**Background**
We sell training sets to schools, clubs and small drone shops from a catalogue. They ask for a ready-to-fly FPV racing quadcopter of the five-inch class. Pupils and new pilots will crash it, so their teacher must be able to mend it at the field. The pilot flies by a live nose camera and often carries an action camera.

**Goals**
- 220 mm between diagonal motors, with five-inch propellers.
- Static thrust at least 5 times the all-up weight on a full pack.
- At most 380 g without battery pack and action camera.
- Flight camera tilt adjustable from level to 60° up.
- Two receiver aerials held at least 60° apart, clear of the propellers.
- Damage to one corner is repaired with hand tools, without soldering.
- Works cost of at most 180 dollars.

**Constraints**
- 500 a year, assembled by hand.
- With propellers and antennas fitted, but without pack and action camera, it fits a 330 x 330 x 110 mm crate space.
- Pack: four lithium cells, 16.8 V full, XT60 plug, held by a 20 mm strap. Pack and action camera weigh 0.3 kg together.
- A hand may pull the action camera upwards with 100 N. A landing on its back puts 30 N on the video antenna.
- Full throttle lasts a few seconds at a time, in air up to 40 °C.
- Customers' spares must fit: motors with M3 holes on 16 and 19 mm; boards on a 30.5 mm M3 square; 19 mm flight cameras with M2 side screws; SMA video antennas; action cameras with two 3 mm tongues and an M5 screw.
- Leave room for an optional satellite receiver of 25 x 25 x 8 mm.

---

**What the thrust asks**

I start from the weight. With 378 g of aircraft and 300 g of payload, all-up weight is 6.65 N, so a ratio of 5 asks for 33 N, or 8.3 N a rotor. I take 9.1 N a rotor. Moving that through a 130 mm disc needs 154 W of ideal power, or about 237 W at a propeller efficiency of 0.65. At 22,000 rpm that is 0.103 N m. A bought 2205 outrunner of 2300 rpm/V gives (27 - 1.6) A x 30 / (π x 2300) = 0.105 N m at 27 A. That is just enough without gears, so the propeller sits directly on the motor.

The 9.1 N at each arm's tip is the main flight load. The others are 16 N from the payload at full thrust (0.3 kg x 54 m/s²), the 100 N pull on the action camera and the 30 N on the antenna.

**Keeping the propellers off the body**

The blades turn at the height of the body, between its plates. On a square X the front propellers would hit the standoffs beside the camera by about 2 mm. I swing the arms out to 50.3° from the long axis. The front standoffs then clear the discs by 5.4 mm and the tail holder's sleeves by 3.9 mm. Beyond 53.8° the front and rear discs would overlap; here they are 10.5 mm apart. The aircraft measures 271 x 299 mm over its propellers, so it fits the crate with fixed arms, and I need no folding joints.

A closed shell would look tidier. At 1.5 mm thick round a 166 x 39 x 34 mm body it weighs about 42 g, which takes the total past 380 g. The body stays open: flat plates on standoffs.

**Arms that can be changed**

A frame cut in one piece is simple, but one broken corner scraps it. I use four separate arms between a front plate and a deck plate, each held by two M3 screws. Their roots butt on one another along the centre planes. The board stack's screws are countersunk into the deck and locked there by steel nuts, so they don't pass through the arms. To change an arm, one takes out its two screws and the four motor screws, cuts two cable ties and slides the arm out sideways. The motor stays on its leads. One arm shape serves all four corners when turned over, so a shop stocks one spare.

The cost aim decides the material. Carbon laminate is the stiffer choice and far stronger. Phenolic laminate is much cheaper, lets the radio through and is routed the same way, and in a training fleet arms are consumables. Each arm is 10 x 5 mm. The deck's edge holds it 85 mm from the motor, so 9.1 N gives 9.1 x 85 / 41.7 = 19 MPa. At a bending strength of about 140 MPa it breaks near 70 N on the motor. That is plenty for flight and little for a crash. The buyer must still say whether such arms will do; if not, they become carbon.

The plates are 2 mm phenolic. Routing needs no tooling at 500 a year. It asks for inside corners of at least 1.1 mm radius, and the slots for the camera plates' tabs get round ends.

**A low nose and a high deck**

The 19 mm camera needs height: its case sweeps a 24.2 mm circle as it tilts. The board stack's screws reach 18 mm above the deck, and the receiver's aerials run back over the boards. One flat floor would make the whole body as tall as the camera needs. So the front plate runs under the arms and the deck over them. This gives 30 mm at the camera and 23 mm over the deck, below one flat top plate. The camera pivots between two laminate plates tabbed into the front and top plates. Wave springs under its M2 screws hold the tilt. Six short and two long standoffs are turned from 6061 aluminium.

The pack lies on a 3 mm rubber pad, which carries it above the screw heads. A strap passes through slots in pad and plate.

**The printed pieces**

Guards, bumper, action camera mount and tail holder have pockets, undercuts and sloping sockets. Injection moulds for four such shapes don't fit the cost aim at this volume. I print them in PA12 powder, which needs no supports. The guards are the feet, and each shares the motor's screws. The bumper slides onto the front plate, and the front standoff screws clamp it. A sole of 1.9 mm would leave their heads 0.55 mm proud underneath, so it is 2.45 mm thick and they lie flush.

The mount has three screws. Under 100 N each front ear carries 28 N, which gives about 29 MPa where the ear is 1.6 mm thick, against some 45 MPa for the material.

The tail holder slides over the rear standoffs. It carries the SMA socket, a satellite tray, two clips for a 4 mm aerial and the sockets of two nylon aerial tubes. Upright tubes would reach 124 mm above the floor, too tall for the crate. Leaning back and outwards they stay under 93 mm, stand 73° apart and cross the discs more than 10 mm above the blades.

Propellers are the one place where I pay for moulds. Two hands in polycarbonate, 1,000 of each a year plus spares, need thin, repeatable blades.

**Power and wires**

Four separate speed controllers would have to ride on the narrow arms. One four-in-one board, 27 A a channel, sits under the flight controller on the 30.5 mm square, on silicone grommets. Three wires run along the top of each arm to its pads. Soldered through, they would put a broken motor beyond repair at the field. So a three-pole plug joins them halfway along the arm. It is rated 15 A, and 30 A for bursts, against the motor's 27 A. A cable tie holds it down, more than 10 mm below the blades. Plug and tie add 3.7 g an arm. To change a motor, one takes off the propeller, takes out the four motor screws, cuts this tie and parts the plug. Our spare motors come with their half of the plug on; a motor from elsewhere needs it soldered on beforehand. The battery leads run under the top plate and rise through its rear notch to the XT60. Camera, receiver, video transmitter, antennas and plugs are bought.

**Building and opening it**

Four screws stand in the front plate as pilots for the arms and the deck. Short standoffs, bumper, long standoffs, motors, guards and motor plugs follow, then boards, transmitter, tail holder and camera cage. The top plate closes the body with eight screws, two of them shared with the action camera mount. Propellers go on last but for the aerial tubes, which stand over them. Taking out the same eight screws opens the body for service.

**Check against the brief**

- Class: met, 220 mm diagonal and 130 mm propellers.
- Thrust: 36.4 N / 6.65 N = 5.5 by calculation, not shown while the efficiency of 0.65 is assumed; to be tested on a stand, and the propeller or motor changed if it falls short.
- Mass: about 378 g by estimate, only 2 g under the limit and so not certain; to be weighed on the first aircraft, with any excess cut from the printed pieces. The modelled pieces come to 355 g, of which the motors are 119 g. Wires and solder add about 13 g, and the components on the two control boards, which are modelled bare, about 10 g.
- Crate: met, 271 x 299 x 93 mm.
- Camera tilt: met, from 46° down to 69° up.
- Aerials: met, 73° apart.
- Corner repair: met for arm, guard, propeller and motor, with at most six screws, two ties, a plug and the propeller's nut, given a spare motor with its half of the plug on. Whether the plugs stay together in a crash is to be tested.
- Payload, strap and spares' interfaces: met. At mid-span the payload gives 16 N x 50 mm / 4 / 14.7 mm³ = 14 MPa in the top plate, against some 140; the strap's slots are 22 mm long. For spares there are motor slots for 16 and 19 mm, a 30.5 mm M3 square, 19 mm between the camera plates, an SMA socket, and 3.3 mm fork gaps with an M5 screw.
- Satellite receiver: met, the tray is 27.3 x 28 x 8.5 mm inside.
- 100 N on the action camera: 29 MPa in the mount and 24 MPa in the top plate by calculation. I haven't worked out how far the front plate bends between nose and arms when the aircraft is held by its arms; to be tested that way. Its stress there isn't worked out either, so the 100 N isn't shown; that sum comes first, then a thicker plate if it asks for one.
- 30 N on the antenna: about 30 MPa estimated in the holder; to be tested.
- Full throttle at 40 °C: to be tested. The speed controller sheds an estimated 21 W at 100 A and lies 19 mm outside the propellers' discs, not in their wash. Its heating has to be calculated, and a heat sink added if it runs too hot.
- Cost: not costed; the parts must be priced against the 180 dollars before release. Phenolic laminate, one arm shape and printing without tooling serve it.

The arms are the weak spot. Besides breaking near 70 N, they are soft. With a modulus of 8 GPa a tip rises 2.2 mm at full thrust, and with 40 g on it swings near 50 Hz, low enough to disturb the attitude control. Unless a calculation of the loop clears it, the arms need stiffening. Screws that bear on nylon take only 0.15 N m; a card in the box has them checked before each day's flying. The XT60 is rated 60 A and each motor plug 15 A, so 108 A and 27 A are for bursts only. There is no fuse or main switch; pulling the plug is the hard stop. That brings a hand between the rear propellers, so the same card tells the pilot to stop the motors with the radio's arming switch first, and only then to reach for the plug. The buyer hasn't yet been asked if a card is enough for pupils; if not, the plug must move out from between the propellers. The cut-off on lost signal stands behind the switch. The works test both on each aircraft before its propellers go on. The copper at the speed controller's shunt and the shut-offs of the propeller moulds need a further look before release.

design.py (build123d, millimetres) builds the pieces and their assembly, and ends with product, the parts list, where each made piece names the folder of its shop programs. Its other words: bodies: what moves as one, the first standing still; joins: how the copies of a body hold; joints: a tree, each at 0 in the pose drawn; holds_by: the pair that keeps a setting, or hand, or load; stops: copies that meet at the end of a range; cables: drawn only; order: each copy with the way it comes from, and how far; show: about six seconds of the product at work; comes_out: pulls right out; in_place: wound, tied or threaded where it sits; yearly: how many are made in a year; spec: the ratings, loads, sizes and flows of such a product; drives: what moves each axis; tools: tool points with their payload; balances: it walks, flies, swims or balances. Part 1 of 2:

FILE: design.py
"""XY-5: a five-inch FPV racing quadcopter. Nose to -x, left side to -y, origin under the middle of the board stack."""
import math

from build123d import *


WHEELBASE = 220
ARM_REACH = WHEELBASE / 2
ARM_ANGLE = 50.3  # from the long axis: a squashed X
ARM_W, ARM_T, PLATE_T = 10, 5, 2
SHORT_POST, LONG_POST = 23, 30
ARM_Z = 4.5  # underside of the arms
ARM_TOP = ARM_Z + ARM_T
FRONT_Z = ARM_Z - PLATE_T
DECK_TOP = ARM_TOP + PLATE_T
TOP_Z = DECK_TOP + SHORT_POST
ROOF = TOP_Z + PLATE_T
M3, M3_CLEAR, M3_CORE = 3, 3.2, 2.5
M3_CLOSE = 3.1  # the close holes of the two screws that locate each arm
M3_SINK = 6.72  # ISO 10642: the stack screws lie flush under the deck and leave the arms free
PRESS_HOLE, PRESS_SHANK, PRESS_D, PRESS_H = 4.2, 1.5, 5.6, 1.5  # M3 broaching nut for laminates
NOSE_POST, MID_POST, TAIL_POST = (-79, 12), (27, 15.3), (77, 12.3)
ARM_BOLT = (5.3, 4.4)  # inner screw of each arm; it ends inside its press nut, 1.9 under the speed controller
ARM_GAP = 0.03  # from an arm's root to the middle planes: each root butts on both its neighbours
STACK = 30.5  # standard flight stack square
VTX_X = 52
NOTCH_X = -68  # back of the top plate's notch for the lens
INSIDE_R = 1.1  # least inside radius of the routed pieces

# Outlines are corners (x, y, radius); a symmetric one lists its +y half from front to rear.
ARM_ROOT = [(22.5, 19.3, 1.5), (31, 19.3, 3.8), (31, 11.5, 3.5), (23.5, 9.5, 5), (18, ARM_GAP, 1), (4, ARM_GAP, 0.5), (ARM_GAP, 4, 0.5), (ARM_GAP, 8, 0.5)]  # in the frame's axes
ARM_TIP = [(-16.5, ARM_W / 2, 14), (-6, 12.4, 4), (0, 10.4, 4), (6, 12.8, 3.5), (10, 8.3, 6), (19.6, 0, 2.5)]  # about the motor axis
SHAFT_CLEAR = 7  # under the motor's clip
FRONT_HALF = [(-85.2, 0, 0), (-85.2, 4.5, 5), (-83.7, 8.5, 5), (-83.2, 15.5, 3.8), (-76, 15.5, 5), (-72, 14.8, 10), (-43, 14.8, 30), (-30, 19.5, 8), (-11.5, 19.5, 4), (-4, 14, 6), (4, 14, 6), (11.5, 19.5, 4), (31, 19.5, 4), (31, 11, 4), (22, 6, 6), (22, 0, 0)]
FRONT_WINDOWS = [[(-46, 8.5, 1.2), (-31, 13.5, 1.2), (-35, 5.5, 1.2), (-46, 5.5, 1.2)]]  # on both sides
FRONT_SLOTS = [(-42.5, 15, 5), (-59.5, 11, 9), (-22.5, 8, 7)]  # on the centre line: x, length, width
DECK_HALF = [(-23, 0, 0), (-23, 10.5, 4), (-31, 11.5, 3.5), (-31, 19.3, 3.8), (-16, 19.3, 10), (-7, 17.3, 10), (0, 19.3, 8), (7, 17.3, 10), (16, 19.3, 10), (33, 19.3, 5), (38.5, 20.3, 4), (45, 13.5, 12), (59, 13.5, 12), (66, 20.5, 4), (81, 15, 3.5), (81, 8.5, 3), (74, 6, 4), (74, 0, 0)]
DECK_SLOTS = [(VTX_X, 22, 12)]
CENTRE_HOLE = 4  # through both lower plates
TOP_HALF = [(NOTCH_X, 0, 0), (NOTCH_X, 8, 7.5), (-82.3, 8.6, 3.2), (-82.3, 15.3, 3.3), (-40, 14.8, 25), (-27, 19.8, 6), (-16, 16.3, 30), (16, 16.3, 30), (27, 19.8, 7), (43, 14.5, 40), (62, 14.2, 40), (81, 16.6, 4), (81, 8, 3.8), (66.5, 7.5, 6), (66.5, 0, 0)]
STRAP_SLOT = (49, 6.8, 22, 3.4, -4)  # x, y, length, width, slant
TOP_VENT = (-39.5, 7.3, 9, 3.4, 12)

# ---- Camera cage
CAM_X, CAM_Z = -70, ARM_Z + LONG_POST / 2
CAM_W = 19  # micro camera standard
CAM_TILT = 10
LENS_R, LENS_L = 7.3, 13.8  # the lens rim meets the front plate below and the top plate's notch above
LENS_REACH, LENS_ANGLE = math.hypot(LENS_R, LENS_L), math.atan2(LENS_R, LENS_L)
TILT_RANGE = [round(math.degrees(a) - CAM_TILT, 1) for a in (LENS_ANGLE - math.asin(LONG_POST / 2 / LENS_REACH), math.acos((CAM_X - NOTCH_X) / LENS_REACH) - LENS_ANGLE)]
CAGE_X = -60.5
TAB_IN, TAB_OUT, TAB_PLAY = 7.5, 11, 0.1
CAGE_H = LONG_POST / 2
CAGE_HALF = [(-14.5, 0, 0), (-14.5, 3, 3), (-11, 6.8, 2), (-14.5, 10, 2), (-13.8, CAGE_H, 0.5), (-TAB_OUT, CAGE_H, INSIDE_R), (-TAB_OUT, CAGE_H + PLATE_T, 0.4), (-TAB_IN, CAGE_H + PLATE_T, 0.4),
             (-TAB_IN, 11, 2), (TAB_IN, 11, 2), (TAB_IN, CAGE_H + PLATE_T, 0.4), (TAB_OUT, CAGE_H + PLATE_T, 0.4), (TAB_OUT, CAGE_H, INSIDE_R), (14.5, CAGE_H, 0.5), (14.5, 10.5, 1.5), (11, 6.5, 5), (8, 0, 2)]
CAGE_WINDOW = [(-8, 4.8, INSIDE_R), (-8, 7.4, INSIDE_R), (3, 7.4, 3), (8.5, 10, INSIDE_R), (7.3, 6, 3), (2, 1.4, 1.5), (-1.5, 4.8, 2)]
PIVOT_STEP, M2, M2_CLEAR = 3.6, 2, 2.2  # a second pivot hole takes a longer camera

WAVE_D, WAVE_T = 4.5, 0.5

# ---- Standoffs
POST_D, POST_END_D, POST_WAIST_D, POST_END = 5, 5.5, 4.6, 7
POST_THREAD, POST_CHAMFER = 8, 0.3

# ---- Motor: a bought 2205 outrunner, 12 slots and 14 poles. z = 0 is its mounting face, +x points outboard.
BELL_D, MOTOR_H, MOTOR_TOTAL = 27.9, 16.7, 31.7
MOTOR_HOLES = (16, 19)  # M3 pairs, standard 16 x 19 pattern
BASE_H, BASE_FLOOR, BASE_SPOKE = 5, 3, 5.5
BASE_RIM = [(11.6, 0), (13, 0), (13.8, 4), (13.8, BASE_H), (12.3, BASE_H), (11.6, BASE_FLOOR)]
BASE_WINDOWS = [(0, 13, 4), (90, 13, 1.3), (180, 8, 3.7), (270, 13, 1.3)]  # angle, width, height
STATOR_D, STATOR_H, STATOR_Z, STATOR_BORE, SLOTS = 22, 5, 6.3, 10, 12
YOKE_D, TOOTH_W, SHOE, SLOT_MOUTH = 12.4, 1.9, 1, 1.4
COIL = [(6.4, 3.2, 8), (9.6, 4.9, 9)]  # radius, width and height at each end of a coil
BEARING_D, BEARING_W, BEARING_RACE, SHAFT_D = 8, 4, 4.6, 3  # 693ZZ
BEARING_Z = (1.8, 9.3)
TUBE_TOP = BEARING_Z[1] + BEARING_W
WASHER_T, CLIP_T, GROOVE_D = 0.4, 0.6, 2.3  # DIN 6799
RING_Z, RING_TOP, RING_WALL = 5.3, 12, 1
POLES, AIR_GAP, MAGNET_Z, MAGNET_H, MAGNET_ARC = 14, 0.25, 6, 5.5, 21
CROWN_R, CROWN_Z, CROWN_T, SEAT_D = 10.6, 16, 1.2, 11
VENTS, VENT_R, SPOKE_W = 9, (10.1, 13.4), 2
SERRATIONS, SERRATION = 24, 0.3  # the seat's teeth, which bite into the propeller's hub
STUD_D, STUD_PITCH, STUD_CHAMFER = 5, 0.8, 0.3  # M5 propeller stud, one piece with the bell
SHAFT_TOP = 24  # the steel shaft is pressed into it
LEAD_PITCH, LEAD_Z, LEAD_X = 1.85, 1.4, -9.5

# ---- Propeller 51466, three blades
BLADES, HUB_D, HUB_H, HUB_BORE, HUB_DRAFT = 3, 13.4, 7, 5.05, 1.1
POCKETS, POCKET_D, POCKET_DEPTH = 6, 2.2, 5  # cored out from below
BLADE = [(5, 3.4, -3.1, 6.0, 2.2, 2.2), (10, 5.2, -4.6, 6.5, 1.1, 1.9), (16, 6.5, -6.5, 6.8, 0.5, 1.6), (22, 7.1, -7.2, 6.9, 0.4, 1.5), (30, 7.3, -5.8, 6.8, 1.0, 1.4),
         (40, 6.8, -3.8, 6.5, 2.2, 1.3), (50, 5.6, -2.5, 6.1, 3.2, 1.2), (57, 4.4, -1.9, 5.7, 3.7, 1.1), (62, 3.0, -1.7, 5.4, 4.0, 1.1), (65, 0.8, -1.6, 5.0, 4.3, 1.0)]  # radius, leading and trailing y, their heights, thickness
BLADE_LAND, CAMBER = 0.6, 0.04  # blunt edges
NUT_AF, NUT_FLANGE, NUT_H = 8, 11.8, 6.5  # one and a half full threads of the stud stand above its locking ring
# Rotors 1 to 4: rear right, front right, front left, rear left: arm heading, first blade's heading, clockwise from above
ROTORS = [(ARM_ANGLE, 67, True), (180 - ARM_ANGLE, 10, False), (180 + ARM_ANGLE, 110, True), (-ARM_ANGLE, 49, False)]

HEAD_POCKET = 6.3  # for an M3 button head
GUARD_HALF = [(-17, 0, 0), (-17, 5.2, 1), (-5.5, 12, 4), (0, 11.6, 6), (6.5, 13.4, 4), (11.4, 9.3, 6), (22.6, 0, 3.5)]
GUARD_WALL, GUARD_RAMP, GUARD_HEEL, PRINT_PLAY = 4.4, (6, 11.5), 2.6, 0.3
MOTOR_SCREW, MOTOR_GRIP = 10, 2.3  # the screws' length, and how far they enter the motor, which takes 2.4 at most
GUARD_SEAT = round(ARM_TOP + MOTOR_GRIP - MOTOR_SCREW, 1)
BUMPER_HALF = [(-86.8, 0, 0), (-86.8, 4.8, 6), (-85.3, 8.8, 4), (-84.7, 17.1, 5.2), (-75, 17.1, 1), (-73.5, 8, 2), (-77, 5, 4), (-77, 0, 0)]
BUMPER_Z, BUMPER_TOP, BUMPER_LIP, BUMPER_SEAT = 0.05, 5.8, 1, 0.8  # flush with its screws' heads; the lip lies over the plate's edge
FORK_X, FORK_Z, FORK_R = -60.5, 11, 6  # action camera fork, GoPro standard: 3 mm prongs, M5
FORK_MID, FORK_GAP, FORK_LEFT, FORK_RIGHT = 3, 3.3, -10.2, 8.8
MOUNT_T, EAR_T, EAR_RAMP = 2.8, 1.6, (3, 5)
FORK_SIDE = [(-7.5, 0, 0), (-FORK_R, 5, 8), (-FORK_R, FORK_Z + FORK_R, FORK_R), (FORK_R, FORK_Z + FORK_R, FORK_R), (FORK_R + 0.5, 4, 6.5), (16, MOUNT_T, 0), (16, 0, 0)]
BUTTRESS = [(-7.5, MOUNT_T, 0), (-4, MOUNT_T + 1.2, 2.5), (-4, FORK_Z, 0), (4, FORK_Z, 0), (4, MOUNT_T, 0)]
BUTTRESS_Y = -14.5
MOUNT_SCREW_X, SPINE_SEAT, BOSS_D, BOSS_Y = -36.5, 1.2, 11.4, -15.7
MOUNT_HALF = [(-7.5, 0, 0), (-7.5, 8, 7.5), (-21.8, 8.6, 3.2), (-21.8, 15.3, 3.3), (5.5, 15, 2), (7.5, FORK_RIGHT, 0), (18.5, FORK_RIGHT, 3), (20.5, 4.3, 3), (28.3, 4.3, 4.2), (28.3, 0, 0)]
M5, M5_CLEAR, M5_PITCH = 5, 5.3, 0.8
INSERT_FLANGE, INSERT_RIM, INSERT_L = 8, 1, 8
INSERT_HOLE, INSERT_GRIP = 6.4, 0.05  # the M5 heat-set standard: a 7.1 knurl melts 0.35 deep into the wall; it is drawn at its root
CLAMP_SCREW, CLAMP_SLACK = 25, 3.6
CLAMP_RANGE = [round(mm / M5_PITCH * 360) for mm in (FORK_RIGHT + CLAMP_SLACK - CLAMP_SCREW - BOSS_Y - INSERT_L - 1, CLAMP_SLACK)]  # from off the thread to seated
SLEEVE_D = 7.4
TRAY_AT, TRAY_SLOPE, TRAY_L, TRAY_W, TRAY_H, TRAY_WALL = (13.5, 22), 40, 30.3, 31, 10, 1.5
WEB_T = 4
WEB_SIDE = [(1.5, 7, 0), (3.4, 7, 0), (3.6, 13.5, 3.5), (10, 12, 0), (12, 20, 0), (7, 16.5, 2), (1.5, 20, 0)]
CLIP_AT, CLIP_D, CLIP_BORE, CLIP_LEAN = (15, -1), 9, 4.6, 10
CLIP_MOUTH = [(0, 1.7, 0), (2.6, 1.7, 0), (CLIP_D / 2, 2.3, 0), (CLIP_D / 2 + 0.3, 2.3, 0)]
CLIP_WEB = [(17.5, -4, 0), (20, -3.3, 2), (25, -3.3, 3), (30, -4.6, 0), (19.5, 5, 0), (17.5, 1.5, 0)]
SMA_AT, SMA_HOLE, SMA_PLATE = -6, 6.7, 2.5  # SMA bulkhead, 1/4-36
SMA_D, SMA_AF, SMA_STUD, SMA_NUT_H, SMA_TAIL, ANTENNA_Z = 6.35, 8, 9, 2.4, 8, 5.4
SMA_TAB = [(-12.2, 0, 0), (-12.2, 6, 5.5), (-2.5, 7.5, 4), (0, TRAY_W / 2, 0), (1, TRAY_W / 2, 0), (1, 0, 0)]
TAB_T = 4
GUSSET, GUSSET_Y, GUSSET_T = [(0, -TAB_T, 0), (-13, -TAB_T, 0), (-8, -7.5, 2), (0, -TRAY_H, 0)], 4.4, 3  # under the tab, running out at its rim
TUBE_AT, TUBE_RISE, TUBE_SPLAY = (8.4, 12.4, 22.6), 52.5, 36.5  # mouth of a tube's socket
TUBE_D, TUBE_BORE, TUBE_L, TUBE_SEAT, SOCKET_D, SOCKET_L, AERIAL_HOLE = 3, 1.8, 96, 7, 6.4, 8.5, 1.8
TUBE_GRIP = 0.1  # the sockets are drilled this much under size, and the tubes are pushed in
CAP_D, CAP_L, CAP_END, CAP_GRIP = 4.3, 10, 1, 0.3

# ---- Battery pad: it keeps the pack above the screw heads and the mount's spine
PAD_T = 3
KNURL_PITCH, KNURL_W, KNURL_DEPTH = 2, 0.3, 0.3
KNURL_SLANTS, KNURL_LINES = (45, -45), 66
PAD_HALF = [(32, 0, 0), (32, 6.5, 1.5), (-32, 6.5, 0.8), (-32, 11.8, 0.8), (-23.5, 11.8, 3), (-23, 17.3, 0.8), (-12, 15, 30), (12, 15, 30), (23, 17.3, 0.8), (23.5, 11.6, 3), (30.5, 11.6, 3), (31, 17.3, 0.8),
            (43, 13.6, 30), (60, 13.2, 30), (73, 14.8, 0.8), (73, 8.6, 0.8), (65.5, 8.3, 6), (65.5, 0, 0)]

# ---- Boards
PCB_T, GROMMET_HOLE = 1.6, 4
NUT_M3_H, NUT_M3_AF = 2.4, 5.5
GROMMET_D, GROMMET_LIP, GROMMET_BODY = 6, 1, 3.4
ESC_Z = DECK_TOP + NUT_M3_H + GROMMET_LIP
ESC_TOP = ESC_Z + PCB_T
FC_Z = ESC_TOP + 2 * GROMMET_BODY
FC_TOP = FC_Z + PCB_T
ESC_HALF = [(-19, 0, 0), (-19, 19, 3.5), (-15, 19, 0.5), (-15, 21.8, 0.8), (15, 21.8, 0.8), (15, 19, 0.5), (19, 19, 3.5), (19, 10.5, 1), (26.5, 10.5, 2), (33.3, 4, 4), (33.3, 0, 0)]
PHASE_X, PHASE_Y = (3.2, 8.1, 13), 20  # motor pads, in each quarter
BATTERY_PAD, BATTERY_HOLE, PHASE_HOLE = (22.8, 7), 3.8, 1.9  # plated holes
FC_SIDE, FC_CORNER, SPARE_SOCKET_X = 37, 3.2, 7
HARNESS_X, HARNESS_RISE, WIRE_PITCH = -18, 1.5, 1  # mouths of the JST SH sockets on both boards' front edges
HARNESS_WAYS, RX_WAYS, RX_SOCKET_Y = 8, 3, 8.8
SH_OUT, SH_T = 2, 2.8
CAMERA_PADS, VTX_PADS = [(x, -16.6) for x in (-6, -4, -2)], [(16.6, y) for y in (-10.5, -8.5, -6.5, -4.5)]
WIRE_HOLE = 0.8
SPACER_H, VTX_T = 6, 1.2
VTX_Z = DECK_TOP + SPACER_H
VTX_HALF = [(-17, 0, 0), (-17, 12.6, 0.5), (-17.8, 13.4, 0.5), (-17.8, 18.3, 2.7), (-12.3, 18.3, 2.5), (-11, 11.5, 2), (11, 11.5, 2), (12.3, 18.3, 2.5), (17.8, 18.3, 2.7), (17.8, 0, 0)]
SHIELD, VTX_SOCKET, VTX_JACK = (20, 21, 3), (-14.5, -8.4, 4.5, 7, 3), (13.5, 0, 2)
RX_SIZE, RX_X, RX_Z = (13, 3.6, 11), -28, 27.5  # the receiver lies flat against the left front standoff
RX_Y = POST_D / 2 + RX_SIZE[1] / 2 - MID_POST[1]
CAPACITOR_X, CAPACITOR_D, CAPACITOR_L = 27.8, 10, 16  # it stands on the speed controller's tab, between the battery leads
LEG_PITCH, LEG_D, LEG_HOLE = 5, 0.6, 1
PLUG_AT, PLUG_LEAN, PLUG_TWIST = (77, 0.5, 44.2), 21, 12
PLUG_W, PLUG_T, PLUG_L, PIN_PITCH, COVER_L = 15.6, 8.1, 16, 7.2, 8.3  # XT60
WRAP_FROM, WRAP_TO, WRAP_W, WRAP_H, WRAP_WALL = 83, 95.5, 6.8, 2.8, 0.35  # shrink tube where the leads leave a motor
PHASE_D = 1.8  # 20 AWG
TIE_AT, TIE_W, TIE_T, TIE_HEAD = 33.8, 2.5, 1, (4.2, 3, 4.2)
MOTOR_PLUG_AT, MOTOR_PLUG, MOTOR_PIN_PITCH = 62, (20, ARM_W, 5), 3.2  # three-pole plug in the motor leads, on the arm

UP = (Align.CENTER, Align.CENTER, Align.MIN)
DOWN = (Align.CENTER, Align.CENTER, Align.MAX)
FLIP = Rot(180, 0, 0)
TRAY = Plane((TRAY_AT[0], 0, TRAY_AT[1]), x_dir=(math.cos(math.radians(TRAY_SLOPE)), 0, -math.sin(math.radians(TRAY_SLOPE))), z_dir=(math.sin(math.radians(TRAY_SLOPE)), 0, math.cos(math.radians(TRAY_SLOPE))))


def turned(point, degrees):
    c, s = math.cos(math.radians(degrees)), math.sin(math.radians(degrees))
    return (point[0] * c - point[1] * s, point[0] * s + point[1] * c, *point[2:])


def pair(x, y):
    return [(x, -y), (x, y)]


def four(x, y, centre=0):
    return pair(centre - x, y) + pair(centre + x, y)


def flipped(corners):
    return [(x, -y, r) for x, y, r in reversed(corners)]


def both_sides(half):
    """The whole outline from its +y half. Sharp points on the centre line only mark where the half ends."""
    return [c for c in half if c[1] or c[2]] + flipped([c for c in half if c[1]])


def outline(corners):
    """A face from corners (x, y, radius): straight lines and tangent arcs."""
    points, bends = [Vector(x, y) for x, y, _ in corners], []
    for k, (_, _, radius) in enumerate(corners):
        at = points[k]
        back, on = (points[k - 1] - at).normalized(), (points[(k + 1) % len(points)] - at).normalized()
        half = math.radians(back.get_angle(on)) / 2
        bends.append((at + back * (radius / math.tan(half)), at + (back + on).normalized() * (radius / math.sin(half) - radius), at + on * (radius / math.tan(half))) if radius else (at, at, at))
    with BuildSketch() as sketch:
        with BuildLine():
            for (start, middle, end), following in zip(bends, bends[1:] + bends[:1]):
                if start != end:
                    ThreePointArc(start, middle, end)
                if (following[0] - end).length > 1e-5:
                    Line(end, following[0])
        make_face()
    face = sketch.sketch.face()
    return face if face.normal_at().Z > 0 else -face


def slanted_slots(x, y, length, width, slant):
    """A pair of slots, mirrored about the centre line."""
    with BuildSketch() as slots:
        for side in (1, -1):
            with Locations((x, side * y)):
                SlotOverall(length, width, rotation=side * slant)
    return slots.sketch


def tab_slots():
    """Round-ended slots for the camera plates' tabs, whose square corners stop in the ends."""
    width = PLATE_T + 2 * TAB_PLAY
    nip = math.sqrt(width**2 - PLATE_T**2) / 2 - TAB_PLAY
    near, far = TAB_IN + nip, TAB_OUT + INSIDE_R - nip
    with BuildSketch() as slots:
        with Locations(*four((near + far) / 2, (CAM_W + PLATE_T) / 2, CAGE_X)):
            SlotCenterToCenter(far - near, width)
    return slots.sketch


def motor_slots(width):
    """Four radial slots that take the 16 x 19 pattern either way round."""
    with BuildSketch() as slots:
        with PolarLocations(sum(MOTOR_HOLES) / 4, 4, 45):
            SlotCenterToCenter((MOTOR_HOLES[1] - MOTOR_HOLES[0]) / 2, width)
    return slots.sketch


def revolved(profile):
    """A solid of revolution about z from points (radius, z)."""
    with BuildPart() as solid:
        with BuildSketch(Plane.XZ):
            with BuildLine():
                Polyline(*profile, close=True)
            make_face()
        revolve(axis=Axis.Z)
    return solid.part


def tube_socket(side):
    """The mouth of an antenna tube's socket in the tail holder, z along the tube."""
    rise, splay = math.radians(TUBE_RISE), math.radians(TUBE_SPLAY)
    return Plane((TUBE_AT[0], side * TUBE_AT[1], TUBE_AT[2]), z_dir=(math.cos(splay) * math.cos(rise), side * math.sin(splay), math.cos(splay) * math.sin(rise)))


MOTOR_SCREWS = [turned((MOTOR_HOLES[k % 2] / 2, 0), 45 + 90 * k) for k in range(4)]
STACK_HOLES, VTX_HOLES = four(STACK / 2, STACK / 2), four(STACK / 2, STACK / 2, VTX_X)


# ---------------------------------------------------------------- routed plates

def make_arm():
    """Origin at the frame's centre, x along the arm. Turned over, the same piece serves the other diagonal."""
    tip = [(ARM_REACH + x, y, r) for x, y, r in ARM_TIP]
    root = [turned(c, -ARM_ANGLE) for c in ARM_ROOT]
    root[0], root[-1] = (root[0][0], -ARM_W / 2, root[0][2]), (root[-1][0], ARM_W / 2, root[-1][2])
    with BuildPart() as arm:
        with BuildSketch():
            add(outline(root + both_sides(tip)))
            with Locations(*[turned(p, -ARM_ANGLE) for p in (ARM_BOLT, MID_POST)]):
                Circle(M3_CLOSE / 2, mode=Mode.SUBTRACT)
            with Locations((ARM_REACH, 0)):
                Circle(SHAFT_CLEAR / 2, mode=Mode.SUBTRACT)
            add(motor_slots(M3_CLEAR).moved(Pos(ARM_REACH, 0)), mode=Mode.SUBTRACT)
        extrude(amount=ARM_T / 2, both=True)
    return arm.part


def make_front_plate():
    with BuildPart() as plate:
        with BuildSketch():
            add(outline(both_sides(FRONT_HALF)))
            for window in FRONT_WINDOWS:
                add([outline(window), outline(flipped(window))], mode=Mode.SUBTRACT)
            for x, length, width in FRONT_SLOTS:
                with Locations((x, 0)):
                    SlotOverall(length, width, mode=Mode.SUBTRACT)
            add(tab_slots(), mode=Mode.SUBTRACT)
            Circle(CENTRE_HOLE / 2, mode=Mode.SUBTRACT)
            with Locations(*pair(*NOSE_POST)):
                Circle(M3_CLEAR / 2, mode=Mode.SUBTRACT)
            with Locations(*four(*MID_POST), *four(*ARM_BOLT)):
                Circle(M3_CLOSE / 2, mode=Mode.SUBTRACT)
        extrude(amount=PLATE_T)
    return plate.part


def make_deck_plate():
    """Built as it is routed, with its underside up."""
    with BuildPart() as plate:
        with BuildSketch():
            add(outline(both_sides(DECK_HALF)))
            for x, length, width in DECK_SLOTS:
                with Locations((x, 0)):
                    SlotOverall(length, width, mode=Mode.SUBTRACT)
            Circle(CENTRE_HOLE / 2, mode=Mode.SUBTRACT)
            with Locations(*pair(*TAIL_POST), *VTX_HOLES):
                Circle(M3_CLEAR / 2, mode=Mode.SUBTRACT)
            with Locations(*four(*MID_POST)):
                Circle(M3_CLOSE / 2, mode=Mode.SUBTRACT)
            with Locations(*four(*ARM_BOLT)):
                Circle(PRESS_HOLE / 2, mode=Mode.SUBTRACT)
        extrude(amount=PLATE_T)
        with Locations(*[(x, y, PLATE_T) for x, y in STACK_HOLES]):
            CounterSinkHole(M3_CLEAR / 2, M3_SINK / 2, counter_sink_angle=90)
    return plate.part


def make_top_plate():
    with BuildPart() as plate:
        with BuildSketch():
            add(outline(both_sides(TOP_HALF)))
            add([slanted_slots(*STRAP_SLOT), slanted_slots(*TOP_VENT), tab_slots()], mode=Mode.SUBTRACT)
            with Locations(*pair(*NOSE_POST), *four(*MID_POST), *pair(*TAIL_POST)):
                Circle(M3_CLEAR / 2, mode=Mode.SUBTRACT)
            with Locations((MOUNT_SCREW_X, 0)):
                Circle(PRESS_HOLE / 2, mode=Mode.SUBTRACT)
        extrude(amount=PLATE_T)
    return plate.part


def make_camera_plate():
    with BuildPart() as plate:
        with BuildSketch():
            add(outline(both_sides(CAGE_HALF)))
            add([outline(CAGE_WINDOW), outline(flipped(CAGE_WINDOW))], mode=Mode.SUBTRACT)
            with Locations((CAM_X - CAGE_X, 0), (CAM_X - CAGE_X + PIVOT_STEP, 0)):
                Circle(M2_CLEAR / 2, mode=Mode.SUBTRACT)
        extrude(amount=PLATE_T / 2, both=True)
    return plate.part


# ---------------------------------------------------------------- turned and sawn pieces

def standoff(length, end_d, waist_d):
    r, step = end_d / 2, (end_d - waist_d) / 2
    waist = [(r, POST_END), (waist_d / 2, POST_END + 2 * step), (waist_d / 2, length - POST_END - 2 * step), (r, length - POST_END)] if step else []
    with BuildPart() as post:
        add(revolved([(0, 0), (r - POST_CHAMFER, 0), (r, POST_CHAMFER), *waist, (r, length - POST_CHAMFER), (r - POST_CHAMFER, length), (0, length)]))
        Cylinder(M3_CORE / 2, length, align=UP, mode=Mode.SUBTRACT)
        with Locations((0, 0, 0), (0, 0, length - POST_THREAD)):
            Cylinder(M3 / 2, POST_THREAD, align=UP, mode=Mode.SUBTRACT)
    return post.part


def make_short_standoff():
    return standoff(SHORT_POST, POST_D, POST_D)


def make_long_standoff():
    return standoff(LONG_POST, POST_END_D, POST_WAIST_D)


def make_antenna_tube():
    with BuildPart() as tube:
        with BuildSketch():
            Circle(TUBE_D / 2)
            Circle(TUBE_BORE / 2, mode=Mode.SUBTRACT)
        extrude(amount=TUBE_L)
    return tube.part


# ---------------------------------------------------------------- printed pieces

def make_arm_guard():
    """A skid under the motor, with a wall round the arm's point. Origin on the motor axis, at the floor."""
    heel, top = GUARD_HALF[0][0], ARM_Z + GUARD_WALL
    with BuildPart() as guard:
        extrude(outline(both_sides(GUARD_HALF)), amount=top)
        with BuildSketch(Plane.XY.offset(ARM_Z)):  # the arm's bed
            add(outline(both_sides([(2 * heel, ARM_W / 2, 0), *ARM_TIP])))
            offset(amount=PRINT_PLAY)
        extrude(amount=top, mode=Mode.SUBTRACT)
        with BuildSketch(Plane.XZ):  # the wall rises toward the point, and the heel lifts off the ground
            add(outline([(heel, ARM_Z, 0), (GUARD_RAMP[0], ARM_Z, 0), (GUARD_RAMP[1], top, 0), (heel, top, 0)]))
            add(outline([(heel, 0, 0), (heel + 2 * GUARD_HEEL, 0, 0), (heel, GUARD_HEEL, 0)]))
        extrude(amount=BELL_D, both=True, mode=Mode.SUBTRACT)
        with Locations(*MOTOR_SCREWS):  # round holes, so that each head bears all round
            Cylinder((M3 + PRINT_PLAY) / 2, ARM_Z, align=UP, mode=Mode.SUBTRACT)
        with BuildSketch():  # head pockets, open to the side
            with PolarLocations(MOTOR_HOLES[0], 4, 45):
                SlotCenterToCenter(MOTOR_HOLES[0], HEAD_POCKET)
        extrude(amount=GUARD_SEAT, mode=Mode.SUBTRACT)
        Cylinder(SHAFT_CLEAR / 2, ARM_Z, align=UP, mode=Mode.SUBTRACT)
    return guard.part


def make_bumper():
    """A shoe that slides onto the front plate's nose. The standoff screws clamp it to the plate.
    Origin on the line of the front standoffs, at the floor."""
    shift = Pos(-NOSE_POST[0], 0)
    plate = shift * outline(both_sides(FRONT_HALF))
    with BuildPart() as bumper:
        extrude(Pos(0, 0, BUMPER_Z) * shift * outline(both_sides(BUMPER_HALF)), amount=BUMPER_TOP - BUMPER_Z)
        with BuildSketch(Plane.XY.offset(FRONT_Z)):  # the groove for the plate
            add(plate)
            offset(amount=PRINT_PLAY)
        extrude(amount=PLATE_T + PRINT_PLAY, mode=Mode.SUBTRACT)
        with BuildSketch(Plane.XY.offset(ARM_Z)):  # open above, but for the lip along the front
            add(Pos(BUMPER_LIP + PRINT_PLAY, 0) * plate)
            offset(amount=PRINT_PLAY)
        extrude(amount=BUMPER_TOP, mode=Mode.SUBTRACT)
        with Locations(*pair(0, NOSE_POST[1])):
            Cylinder((M3 + PRINT_PLAY) / 2, FRONT_Z, align=UP, mode=Mode.SUBTRACT)
            Cylinder(HEAD_POCKET / 2, FRONT_Z - BUMPER_SEAT, align=UP, mode=Mode.SUBTRACT)
    return bumper.part


def make_action_mount():
    """Origin under the fork's axis, on the top plate."""
    nose, tail = NOSE_POST[0] - FORK_X, MOUNT_SCREW_X - FORK_X
    with BuildPart() as mount:
        extrude(outline(both_sides(MOUNT_HALF)), amount=MOUNT_T)
        with BuildSketch(Plane.XZ):  # the seats of the front screws
            add(outline([(2 * nose, EAR_T, 0), (nose + EAR_RAMP[0], EAR_T, 0), (nose + EAR_RAMP[1], MOUNT_T, 0), (2 * nose, MOUNT_T, 0)]))
        extrude(amount=2 * NOSE_POST[1], both=True, mode=Mode.SUBTRACT)
        with BuildSketch(Plane.XZ.offset(-FORK_RIGHT)):
            add(outline(FORK_SIDE))
        extrude(amount=FORK_RIGHT - FORK_LEFT)
        with BuildSketch(Plane.XZ.offset(-FORK_LEFT)):  # the nut's boss on its buttress
            with Locations((0, FORK_Z)):
                Circle(BOSS_D / 2)
        extrude(amount=FORK_LEFT - BOSS_Y)
        with BuildSketch(Plane.XZ.offset(-FORK_LEFT)):
            add(outline(BUTTRESS))
        extrude(amount=FORK_LEFT - BUTTRESS_Y)
        with Locations(*[(0, side * (FORK_MID + FORK_GAP) / 2, MOUNT_T) for side in (1, -1)]):
            Box(6 * FORK_R, FORK_GAP, 3 * FORK_R, align=UP, mode=Mode.SUBTRACT)
        with Locations(Location((0, BOSS_Y, FORK_Z), (-90, 0, 0))):
            Cylinder(M5_CLEAR / 2, FORK_RIGHT - BOSS_Y, align=UP, mode=Mode.SUBTRACT)
            Cylinder(INSERT_HOLE / 2, INSERT_L + 1, align=UP, mode=Mode.SUBTRACT)  # with room for the melt
            Cylinder((INSERT_FLANGE + PRINT_PLAY) / 2, INSERT_RIM, align=UP, mode=Mode.SUBTRACT)
        with Locations(*pair(nose, NOSE_POST[1]), (tail, 0)):
            Cylinder((M3 + PRINT_PLAY) / 2, MOUNT_T, align=UP, mode=Mode.SUBTRACT)
        with Locations((tail, 0, SPINE_SEAT)):
            Cylinder(HEAD_POCKET / 2, MOUNT_T, align=UP, mode=Mode.SUBTRACT)
    return mount.part


def make_tail_holder():
    """Sleeves, antenna sockets, satellite tray and two aerial clips. Origin between the rear standoffs, on the deck."""
    with BuildPart() as gussets:
        for y in (GUSSET_Y + GUSSET_T, -GUSSET_Y):
            with BuildSketch(Plane(TRAY.origin + (0, y, 0), x_dir=TRAY.x_dir, z_dir=-TRAY.y_dir)):
                add(outline(GUSSET))
            extrude(amount=GUSSET_T)
        with BuildSketch(TRAY):  # flush with the tab's rim
            add(outline(both_sides(SMA_TAB)))
        extrude(amount=-TRAY_H, mode=Mode.INTERSECT)
    with BuildPart() as holder:
        with Locations(*pair(0, TAIL_POST[1])):
            Cylinder(SLEEVE_D / 2, SHORT_POST, align=UP)
        for y in (TRAY_W / 2, WEB_T - TRAY_W / 2):
            with BuildSketch(Plane.XZ.offset(-y)):
                add([outline(WEB_SIDE), outline(CLIP_WEB)])
                with Locations(CLIP_AT):
                    Circle(CLIP_D / 2)
                    Circle(CLIP_BORE / 2, mode=Mode.SUBTRACT)
                    add(outline(both_sides(CLIP_MOUTH)), rotation=90 + CLIP_LEAN, mode=Mode.SUBTRACT)
            extrude(amount=WEB_T)
        with Locations(TRAY):
            Box(TRAY_L, TRAY_W, TRAY_H, align=(Align.MIN, Align.CENTER, Align.MAX))
        with BuildSketch(TRAY):
            add(outline(both_sides(SMA_TAB)))
            with Locations((SMA_AT, 0)):
                Circle(SMA_HOLE / 2, mode=Mode.SUBTRACT)
        extrude(amount=-TAB_T)
        add(gussets.part)
        with BuildSketch(TRAY.offset(-SMA_PLATE)):
            with Locations((SMA_AT, 0)):
                RegularPolygon((SMA_AF + PRINT_PLAY) / 2, 6, major_radius=False)
        extrude(amount=SMA_PLATE - TRAY_H, mode=Mode.SUBTRACT)
        with Locations(tube_socket(1), tube_socket(-1)):
            Cylinder(SOCKET_D / 2, SOCKET_L, align=DOWN)
            Cylinder(AERIAL_HOLE / 2, SOCKET_L + 2, align=DOWN, mode=Mode.SUBTRACT)
        for side in (1, -1):
            with Locations(tube_socket(side).offset(-TUBE_SEAT)):
                Cylinder((TUBE_D - TUBE_GRIP) / 2, TUBE_SEAT, align=UP, mode=Mode.SUBTRACT)
            with Locations(tube_socket(side)):  # the lead-in, and the tube's way out past the tray
                Cone((TUBE_D - TUBE_GRIP) / 2, TUBE_D / 2 + PRINT_PLAY, 2 * PRINT_PLAY, align=DOWN, mode=Mode.SUBTRACT)
                Cylinder(TUBE_D / 2 + PRINT_PLAY, 2 * TUBE_SEAT, align=UP, mode=Mode.SUBTRACT)
        with BuildSketch(TRAY):
            with Locations((TRAY_L / 2, 0)):
                Rectangle(TRAY_L - 2 * TRAY_WALL, TRAY_W - 2 * TRAY_WALL)
        extrude(amount=TRAY_WALL - TRAY_H, mode=Mode.SUBTRACT)
        with Locations(*pair(0, TAIL_POST[1])):
            Cylinder((POST_D + PRINT_PLAY) / 2, SHORT_POST, align=UP, mode=Mode.SUBTRACT)
    return holder.part


# ---------------------------------------------------------------- propellers and pad

def camber_line(row, lift=0.0, swell=0.0):
    """Three points across a blade, from trailing to leading edge; swell raises the middle one."""
    x, lead, trail, lead_z, trail_z, _ = row
    return [(x, trail, trail_z + lift), (x, (lead + trail) / 2, (lead_z + trail_z) / 2 + CAMBER * (lead - trail) + lift + swell), (x, lead, lead_z + lift)]


def blade_section(row):
    swell = (row[5] - BLADE_LAND) / 2
    upper, lower = camber_line(row, BLADE_LAND / 2, swell), camber_line(row, -BLADE_LAND / 2, -swell)
    with BuildLine() as section:
        Spline(*upper)
        Line(upper[-1], lower[-1])
        Spline(*reversed(lower))
        Line(lower[0], upper[0])
    return Face(section.wire())


def make_propeller_ccw():
    lean = HUB_H / 2 * math.tan(math.radians(HUB_DRAFT))
    with BuildPart() as blade:
        loft([blade_section(row) for row in BLADE])
    with BuildPart() as propeller:
        add(revolved([(0, 0), (HUB_D / 2 - lean, 0), (HUB_D / 2, HUB_H / 2), (HUB_D / 2 - lean, HUB_H), (0, HUB_H)]))
        with PolarLocations(0, BLADES):
            add(blade.part)
        add(revolved([(0, 0), (HUB_BORE / 2 + 0.4, 0), (HUB_BORE / 2 + lean, 0.3), (HUB_BORE / 2, HUB_H), (0, HUB_H)]), mode=Mode.SUBTRACT)
        with PolarLocations((HUB_D + HUB_BORE) / 4, POCKETS, 180 / POCKETS):
            Cone(POCKET_D / 2, POCKET_D / 2 - 2 * lean, POCKET_DEPTH, align=UP, mode=Mode.SUBTRACT)
    return propeller.part


def make_propeller_cw():
    with BuildPart() as propeller:
        add(mirror(make_propeller_ccw(), Plane.XZ, mode=Mode.PRIVATE))
    return propeller.part


def pad_sheet():
    with BuildSketch() as sheet:
        add(outline(both_sides(PAD_HALF)))
        add(slanted_slots(*STRAP_SLOT), mode=Mode.SUBTRACT)
    return sheet.sketch


def make_battery_pad():
    with BuildPart() as pad:
        extrude(pad_sheet(), amount=PAD_T - KNURL_DEPTH)
        with BuildSketch(Plane.XY.offset(PAD_T - KNURL_DEPTH)):
            add(pad_sheet())
            with Locations(*[Rot(0, 0, slant) for slant in KNURL_SLANTS]):
                with GridLocations(0, KNURL_PITCH, 1, KNURL_LINES):
                    Rectangle(KNURL_PITCH * KNURL_LINES, KNURL_W, mode=Mode.SUBTRACT)
        extrude(amount=KNURL_DEPTH)
    return pad.part


# ---------------------------------------------------------------- circuit boards

def make_speed_controller():
    with BuildPart() as board:
        extrude(outline(both_sides(ESC_HALF)), amount=PCB_T)
        with Locations(*STACK_HOLES):
            Cylinder(GROMMET_HOLE / 2, PCB_T, align=UP, mode=Mode.SUBTRACT)
        with Locations(*pair(*BATTERY_PAD)):
            Cylinder(BATTERY_HOLE / 2, PCB_T, align=UP, mode=Mode.SUBTRACT)
        with Locations(*[pad for x in PHASE_X for pad in four(x, PHASE_Y)]):
            Cylinder(PHASE_HOLE / 2, PCB_T, align=UP, mode=Mode.SUBTRACT)
        with Locations(*pair(CAPACITOR_X, LEG_PITCH / 2)):
            Cylinder(LEG_HOLE / 2, PCB_T, align=UP, mode=Mode.SUBTRACT)
    return board.part


def make_flight_controller():
    with BuildPart() as board:
        with BuildSketch():
            RectangleRounded(FC_SIDE, FC_SIDE, FC_CORNER)
            with Locations(*STACK_HOLES):
                Circle(GROMMET_HOLE / 2, mode=Mode.SUBTRACT)
            with Locations(*CAMERA_PADS, *VTX_PADS):
                Circle(WIRE_HOLE / 2, mode=Mode.SUBTRACT)
        extrude(amount=PCB_T)
    return board.part


# ---------------------------------------------------------------- the bought motor, part by part

def ring(bore, outside, z, height):
    return revolved([(bore / 2, z), (outside / 2, z), (outside / 2, z + height), (bore / 2, z + height)])


def make_motor_base():
    with BuildPart() as base:
        add(revolved(BASE_RIM))
        for angle, width, height in BASE_WINDOWS:
            with Locations(Rot(0, 0, angle) * Pos(BELL_D / 2 - 2, 0)):
                Box(6, width, height, align=UP, mode=Mode.SUBTRACT)
        with Locations(Rot(0, 0, 45), Rot(0, 0, -45)):
            Box(2 * BASE_RIM[0][0] + 0.6, BASE_SPOKE, BASE_FLOOR, align=UP)
        Cylinder(STATOR_BORE / 2 + 0.7, STATOR_Z, align=UP)  # the stator's shoulder
        Cylinder(STATOR_BORE / 2, TUBE_TOP, align=UP)
        Cylinder(BEARING_D / 2 - 0.5, TUBE_TOP, align=UP, mode=Mode.SUBTRACT)
        Cylinder(BEARING_D / 2, BEARING_Z[0] + BEARING_W, align=UP, mode=Mode.SUBTRACT)
        with Locations((0, 0, BEARING_Z[1])):
            Cylinder(BEARING_D / 2, BEARING_W, align=UP, mode=Mode.SUBTRACT)
        with Locations(*MOTOR_SCREWS):
            Cylinder(M3 / 2, BASE_FLOOR, align=UP, mode=Mode.SUBTRACT)
    return base.part


def make_motor_stator():
    with BuildPart() as stator:
        with BuildSketch(Plane.XY.offset(STATOR_Z)):
            Circle(STATOR_D / 2)
            Circle(STATOR_D / 2 - SHOE, mode=Mode.SUBTRACT)
            with PolarLocations(STATOR_D / 2, SLOTS, 180 / SLOTS):
                Rectangle(3 * SHOE, SLOT_MOUTH, mode=Mode.SUBTRACT)
            with PolarLocations((YOKE_D + STATOR_D - SHOE) / 4, SLOTS):
                Rectangle((STATOR_D - YOKE_D) / 2, TOOTH_W)
            Circle(YOKE_D / 2)
            Circle(STATOR_BORE / 2, mode=Mode.SUBTRACT)
        extrude(amount=STATOR_H)
    return stator.part


def make_motor_winding():
    middle = STATOR_Z + STATOR_H / 2
    with BuildPart() as coil:
        for radius, width, height in COIL:
            with BuildSketch(Plane.YZ.offset(radius)):
                with Locations((0, middle)):
                    RectangleRounded(width, height, 0.4 * width)
        loft()
        with Locations((0, 0, middle)):
            Box(STATOR_D, TOOTH_W, STATOR_H, mode=Mode.SUBTRACT)
    with BuildPart() as winding:
        with PolarLocations(0, SLOTS):
            add(coil.part)
        add(ring(YOKE_D + 0.8, YOKE_D + 3, BASE_FLOOR + 0.9, 1.4))  # the links from coil to coil
        for k in (-1, 0, 1):  # the three phase ends
            with Locations((-YOKE_D / 2 - 0.8, k * LEAD_PITCH, LEAD_Z - 0.5)):
                Cylinder(0.5, BASE_FLOOR + 0.6, align=UP)
                Box(-LEAD_X - YOKE_D / 2 - 0.8, 0.8, 1, align=(Align.MAX, Align.CENTER, Align.MIN))
    return winding.part


def make_bearing_outer():
    return ring(BEARING_RACE + 0.1, BEARING_D, 0, BEARING_W)


def make_bearing_inner():
    return ring(SHAFT_D, BEARING_RACE, 0, BEARING_W)


def make_motor_bell():
    r, inner, under = BELL_D / 2, BELL_D / 2 - RING_WALL, CROWN_Z - CROWN_T
    with BuildPart() as bell:
        add(revolved([(SHAFT_D / 2, TUBE_TOP), (BEARING_RACE / 2, TUBE_TOP), (BEARING_RACE / 2, TUBE_TOP + 0.4), (BEARING_D / 2, under), (CROWN_R - 0.6, under), (inner - 0.7, RING_TOP + 0.4),
                      (inner - 0.7, MAGNET_Z + MAGNET_H), (inner, MAGNET_Z + MAGNET_H), (inner, RING_TOP), (r, RING_TOP), (r, RING_TOP + 0.5), (CROWN_R, CROWN_Z), (SEAT_D / 2, CROWN_Z), (SEAT_D / 2, MOTOR_H),
                      (STUD_D / 2, MOTOR_H), (STUD_D / 2, MOTOR_TOTAL - STUD_CHAMFER), (STUD_D / 2 - STUD_CHAMFER, MOTOR_TOTAL), (0, MOTOR_TOTAL), (0, SHAFT_TOP), (SHAFT_D / 2, SHAFT_TOP)]))
        with BuildSketch(Plane.XY.offset(RING_TOP + 0.5)):
            Circle(VENT_R[1])
            Circle(VENT_R[0], mode=Mode.SUBTRACT)
            with PolarLocations(sum(VENT_R) / 2, VENTS):
                Rectangle(SEAT_D / 2, SPOKE_W, mode=Mode.SUBTRACT)
        extrude(amount=CROWN_Z - RING_TOP, mode=Mode.SUBTRACT)
        with BuildSketch(Plane.XY.offset(MOTOR_H)):
            with PolarLocations(SEAT_D / 2, SERRATIONS):
                Rectangle(SEAT_D / 3, SERRATION)
        extrude(amount=-SERRATION, mode=Mode.SUBTRACT)
    return bell.part


def make_flux_ring():
    return ring(BELL_D - 2 * RING_WALL, BELL_D, RING_Z, RING_TOP - RING_Z)


def make_magnet():
    with BuildPart() as magnet:
        with BuildSketch(Plane.XZ):
            with Locations((STATOR_D / 2 + AIR_GAP, MAGNET_Z)):
                Rectangle((BELL_D - STATOR_D) / 2 - RING_WALL - AIR_GAP, MAGNET_H, align=Align.MIN)
        revolve(axis=Axis.Z, revolution_arc=MAGNET_ARC)
    return magnet.part


def make_motor_shaft():
    r, groove = SHAFT_D / 2, BEARING_Z[0] - WASHER_T
    return revolved([(0, 0.1), (r - 0.2, 0.1), (r, 0.3), (r, groove - CLIP_T - 0.05), (GROOVE_D / 2, groove - CLIP_T - 0.05), (GROOVE_D / 2, groove), (r, groove), (r, SHAFT_TOP), (0, SHAFT_TOP)])


def make_motor_washer():
    return ring(SHAFT_D + 0.05, BEARING_RACE, BEARING_Z[0] - WASHER_T, WASHER_T)


def make_motor_clip():
    with BuildPart() as clip:
        add(ring(GROOVE_D, 2 * SHAFT_D, BEARING_Z[0] - WASHER_T - CLIP_T, CLIP_T))
        Box(SHAFT_D, 0.85 * GROOVE_D, BEARING_W, align=(Align.MIN, Align.CENTER, Align.MIN), mode=Mode.SUBTRACT)
    return clip.part

# ---------------------------------------------------------------- other bought parts

def hexagon(across, z, height):
    with BuildPart() as prism:
        with BuildSketch(Plane.XY.offset(z)):
            RegularPolygon(across / 2, 6, major_radius=False)
        extrude(amount=height)
        corner = across / math.sqrt(3)
        add(revolved([(0, z), (across / 2 - 0.05, z), (corner + 0.05, z + 0.3), (corner + 0.05, z + height - 0.3), (across / 2 - 0.05, z + height), (0, z + height)]), mode=Mode.INTERSECT)
    return prism.part


def shank(d, length):
    return revolved([(0, -length), (0.38 * d, -length), (d / 2, 0.12 * d - length), (d / 2, 0), (0, 0)])


def make_button_screw(length):
    """ISO 7380, M3."""
    with BuildPart() as screw:
        with BuildSketch(Plane.XZ):
            with BuildLine():
                Polyline((1.3, 1.65), (0, 1.65), (0, 0), (2.85, 0), (2.85, 0.3))
                RadiusArc((2.85, 0.3), (1.3, 1.65), -3)
            make_face()
        revolve(axis=Axis.Z)
        add(shank(M3, length))
        with BuildSketch(Plane.XY.offset(1.65)):
            RegularPolygon(1, 6, major_radius=False)
        extrude(amount=-1.1, mode=Mode.SUBTRACT)
    return screw.part


def make_cap_screw(d, length, head_d, head_h, key):
    with BuildPart() as screw:
        Cylinder(head_d / 2, head_h, align=UP)
        chamfer(screw.edges().group_by(Axis.Z)[-1], d / 12)
        add(shank(d, length))
        with BuildSketch(Plane.XY.offset(head_h)):
            RegularPolygon(key / 2, 6, major_radius=False)
        extrude(amount=-0.6 * head_h, mode=Mode.SUBTRACT)
    return screw.part


def make_countersunk_screw(length):
    """ISO 10642, M3. Origin in the head's flat face."""
    with BuildPart() as screw:
        Cone(M3 / 2, M3_SINK / 2, (M3_SINK - M3) / 2, align=DOWN)
        add(shank(M3, length))
        with BuildSketch():
            RegularPolygon(1, 6, major_radius=False)
        extrude(amount=-1.1, mode=Mode.SUBTRACT)
    return screw.part


def make_press_nut():
    return revolved([(M3 / 2, -PRESS_SHANK), (PRESS_HOLE / 2 - 0.2, -PRESS_SHANK), (PRESS_HOLE / 2, 0.3 - PRESS_SHANK), (PRESS_HOLE / 2, 0), (PRESS_D / 2, 0), (PRESS_D / 2, PRESS_H), (M3 / 2, PRESS_H)])


def make_m3_nut():
    with BuildPart() as nut:
        add(hexagon(NUT_M3_AF, 0, NUT_M3_H))
        Hole(M3 / 2)
    return nut.part


def make_nylon_spacer():
    with BuildPart() as spacer:
        add(hexagon(NUT_M3_AF, 0, SPACER_H))
        with Locations(Pos(0, 0, SPACER_H) * FLIP):
            add(shank(M3, SPACER_H))
        Cylinder(M3 / 2, SPACER_H - 1, align=UP, mode=Mode.SUBTRACT)
    return spacer.part


def make_propeller_nut():
    with BuildPart() as nut:
        add(revolved([(0, 0), (NUT_FLANGE / 2, 0), (NUT_FLANGE / 2, 0.9), (NUT_AF / 2 - 0.1, 1.9), (NUT_AF / 2 - 0.1, NUT_H - 0.7), (NUT_AF / 2 - 0.7, NUT_H), (0, NUT_H)]))
        add(hexagon(NUT_AF, 1, 3.6))
        Hole(STUD_D / 2)
    return nut.part


def make_brass_insert():
    root = (INSERT_HOLE + INSERT_GRIP) / 2
    return revolved([(M5 / 2 + 0.4, 0), (INSERT_FLANGE / 2, 0), (INSERT_FLANGE / 2, INSERT_RIM), (root, INSERT_RIM), (root, INSERT_L - 0.3), (root - 0.3, INSERT_L), (M5 / 2, INSERT_L), (M5 / 2, 0.4)])


def make_grommet():
    """z = 0 is the board's face under the short lip."""
    r, neck = GROMMET_D / 2, GROMMET_HOLE / 2
    return revolved([(M3 / 2 + 0.05, -GROMMET_LIP), (r - 0.4, -GROMMET_LIP), (r, 0), (neck, 0), (neck, PCB_T), (r, PCB_T), (r, PCB_T + GROMMET_BODY), (M3 / 2 + 0.05, PCB_T + GROMMET_BODY)])


def make_camera_case():
    """Origin on the pivot; the camera looks along -x."""
    with BuildPart() as case:
        with BuildSketch(Plane.YZ.offset(-4.5)):
            RectangleRounded(CAM_W, CAM_W, 2)
        extrude(amount=12)
        chamfer(case.edges().group_by(Axis.X)[0], 1.2)
        with BuildSketch(Plane.YZ.offset(7.5)):  # room for the sensor board
            RectangleRounded(CAM_W - 2, CAM_W - 2, 1)
        extrude(amount=-4, mode=Mode.SUBTRACT)
        with Locations(Rot(0, 90, 0)):
            Cylinder(5, CAM_W, mode=Mode.SUBTRACT)
        with Locations(*[Location((0, side * CAM_W / 2, 0), (90 * side, 0, 0)) for side in (1, -1)]):
            Cylinder(M2 / 2, 4, align=UP, mode=Mode.SUBTRACT)
    return case.part


def make_camera_board():
    with BuildPart() as board:
        with BuildSketch(Plane.YZ.offset(3.5)):
            RectangleRounded(CAM_W - 2, CAM_W - 2, 1)
        extrude(amount=1.2)
        with Locations((3, 0, 0)):
            Box(1, 6, 6)  # image sensor
        with Locations((6.6, 0, 0)):
            Box(3.8, 3, 6)  # harness socket
    return board.part


def make_camera_lens():
    """Along z from the pivot."""
    return revolved([(0, -1), (5, -1), (5, 4.5), (7, 4.5), (7, 6.3), (6, 6.3), (6, 8.5), (LENS_R, 9.3), (LENS_R, LENS_L), (LENS_R - 0.5, LENS_L), (LENS_R - 0.5, LENS_L - 1), (0, LENS_L - 1)])


def make_camera_glass():
    with BuildPart() as glass:
        with BuildSketch(Plane.XZ):
            with BuildLine():
                rim = Polyline((0, LENS_L + 1), (0, LENS_L - 1), (LENS_R - 0.5, LENS_L - 1), (LENS_R - 0.5, LENS_L))
                TangentArc(rim @ 0, rim @ 1, tangent=(1, 0))
            make_face()
        revolve(axis=Axis.Z)
    return glass.part


def make_transmitter_board():
    with BuildPart() as board:
        extrude(outline(both_sides(VTX_HALF)), amount=VTX_T)
        with Locations(*STACK_HOLES):
            Cylinder(M3_CLEAR / 2, VTX_T, align=UP, mode=Mode.SUBTRACT)
    return board.part


def make_transmitter_shield():
    with BuildPart() as shield:
        Box(*SHIELD, align=UP)
        fillet(shield.edges().group_by(Axis.Z)[-1], 0.4)
        Box(SHIELD[0] - 0.6, SHIELD[1] - 0.6, SHIELD[2] - 0.3, align=UP, mode=Mode.SUBTRACT)
    return shield.part


def make_transmitter_socket():
    with BuildPart() as socket:
        Box(*VTX_SOCKET[2:], align=UP)
    return socket.part


def make_transmitter_jack():
    """MMCX jack with its plug."""
    with BuildPart() as jack:
        Box(2 * VTX_JACK[2], 2 * VTX_JACK[2], 2 * VTX_JACK[2], align=UP)
        with Locations(Location((0, 0, VTX_JACK[2]), (0, 90, 0))):
            Cylinder(1.6, 5, align=UP)
    return jack.part


def make_sh_plug(ways):
    """Origin in the socket's mouth; the wires leave along -x."""
    with BuildPart() as plug:
        Box(SH_OUT, (ways + 1) * WIRE_PITCH, SH_T, align=(Align.MAX, Align.CENTER, Align.CENTER))
        chamfer(plug.edges().filter_by(Axis.X).group_by(Axis.Z)[0], 0.4)  # key
    return plug.part


def make_wave_washer():
    return ring(M2_CLEAR, WAVE_D, 0, WAVE_T)


def make_receiver():
    with BuildPart() as receiver:
        Box(*RX_SIZE)
        fillet(receiver.edges().filter_by(Axis.X), 1)
    return receiver.part


def make_receiver_tie():
    """Closed round the receiver and its standoff. Origin in the receiver's middle."""
    x, y, post = RX_SIZE[0] / 2, RX_SIZE[1] / 2, Vector(-MID_POST[0] - RX_X, -MID_POST[1] - RX_Y)
    ways = [math.atan2(post.Y + y, post.X - side * x) + side * math.asin(POST_D / 2 / (post - Vector(side * x, -y)).length) for side in (-1, 1)]  # from the receiver's corners, tangent to the standoff
    apex = Axis((-x, -y, 0), (math.cos(ways[0]), math.sin(ways[0]), 0)).intersect(Axis((x, -y, 0), (math.cos(ways[1]), math.sin(ways[1]), 0)))
    bundle = outline([(x, -y, 0), (x, y, 0), (-x, y, 0), (-x, -y, 0), (apex.X, apex.Y, POST_D / 2)])
    with BuildPart() as tie:
        with BuildSketch():
            add(bundle)
            offset(amount=TIE_T)
            add(bundle, mode=Mode.SUBTRACT)
        extrude(amount=TIE_W / 2, both=True)
        with Locations((0, RX_SIZE[1] / 2 + 1.7, 0)):
            Box(*TIE_HEAD)
        fillet(tie.edges().group_by(Axis.Y)[-1], 0.8)
    return tie.part


def make_capacitor():
    r = CAPACITOR_D / 2
    with BuildPart() as capacitor:
        add(revolved([(0, 0), (r - 0.5, 0), (r, 0.5), (r, 1.8), (r - 0.4, 2.4), (r, 3), (r, CAPACITOR_L - 0.5), (r - 0.5, CAPACITOR_L), (0, CAPACITOR_L)]))
        with Locations(*pair(0, LEG_PITCH / 2)):
            Cylinder(LEG_D / 2, PCB_T + 0.8, align=DOWN)
    return capacitor.part


def plug_section(grow=0.0):
    t, w, cut = PLUG_T / 2 + grow, PLUG_W / 2 + grow, 2.4
    return outline([(-t, w, 0.5), (t, w, 0.5), (t, cut - w, 0.5), (t - cut, -w, 0.5), (cut - t, -w, 0.5), (-t, cut - w, 0.5)])


def make_plug_body():
    """z = 0 is the underside of the cover; the keyed side is minus."""
    with BuildPart() as body:
        extrude(Pos(0, 0, COVER_L) * plug_section(), amount=PLUG_L)
        extrude(Pos(0, 0, COVER_L + PLUG_L) * plug_section(-0.8), amount=-PLUG_L / 2, mode=Mode.SUBTRACT)
        with Locations(*pair(0, PIN_PITCH / 2)):
            Cylinder(1.75, COVER_L + PLUG_L, align=UP, mode=Mode.SUBTRACT)
        with Locations(*[(side * PLUG_T / 2, 0, COVER_L) for side in (1, -1)]):
            Box(1, 8, 7, align=UP, mode=Mode.SUBTRACT)  # finger grips
    return body.part


def make_plug_pin():
    return revolved([(0, COVER_L - 4), (1.75, COVER_L - 4), (1.75, COVER_L + PLUG_L - 2), (1.2, COVER_L + PLUG_L - 1), (0, COVER_L + PLUG_L - 1)])


def make_plug_cover():
    with BuildPart() as cover:
        loft([plug_section(-0.3), Pos(0, 0, COVER_L) * plug_section(0.3)])
        with Locations(*[(x, y, 0) for x, y in pair(0, PIN_PITCH / 2)]):
            Cylinder(1.9, COVER_L, align=UP, mode=Mode.SUBTRACT)
        with Locations(*[(side * PLUG_T / 2, 1, z) for side in (1, -1) for z in (2, 4)]):
            Box(1, 8, 0.8, mode=Mode.SUBTRACT)  # grip grooves
        with Locations(*[(side * (PLUG_T / 2 - 0.1), 0, COVER_L) for side in (1, -1)]):
            Box(0.8, 7.6, 1.6, align=UP)  # latches
    return cover.part


def make_sma_socket():
    """z = 0 is the outer face of the holder's tab."""
    with BuildPart() as socket:
        add(revolved([(0, -SMA_TAIL), (1.8, -SMA_TAIL), (1.8, -SMA_PLATE - 1), (SMA_D / 2, -SMA_PLATE - 1), (SMA_D / 2, SMA_STUD), (0, SMA_STUD)]))
        add(hexagon(SMA_AF, -SMA_PLATE - 1.8, 1.8))
    return socket.part


def make_sma_nut():
    with BuildPart() as nut:
        add(hexagon(SMA_AF, 0.5, SMA_NUT_H - 0.5))
        Cylinder(4.6, 0.7, align=UP)
        Hole(SMA_D / 2)
    return nut.part


def make_antenna_coupling():
    with BuildPart() as coupling:
        Cylinder(SMA_AF / 2 - 0.2, 8.5, align=UP)
        add(hexagon(SMA_AF, 2.5, 5.5))
        Cylinder(SMA_D / 2, SMA_STUD - ANTENNA_Z, align=UP, mode=Mode.SUBTRACT)
    return coupling.part


def make_antenna():
    with BuildPart() as antenna:
        add(revolved([(0, 8.5), (3, 8.5), (3, 17), (2.5, 18), (2.5, 23), (1.9, 24), (1.9, 43.5), (2.9, 44), (2.9, 47), (8, 47), (8.2, 59), (0, 59)]))
        fillet([e for e in antenna.edges().filter_by(GeomType.CIRCLE) if e.radius > 7], 0.8)
        for z in (18.6, 20.2, 21.8):  # the ribs of the bend relief
            add(ring(4.2, 6, z, 0.6), mode=Mode.SUBTRACT)
        add(ring(15.8, 17, 57, 0.3), mode=Mode.SUBTRACT)  # the lid's seam
    return antenna.part
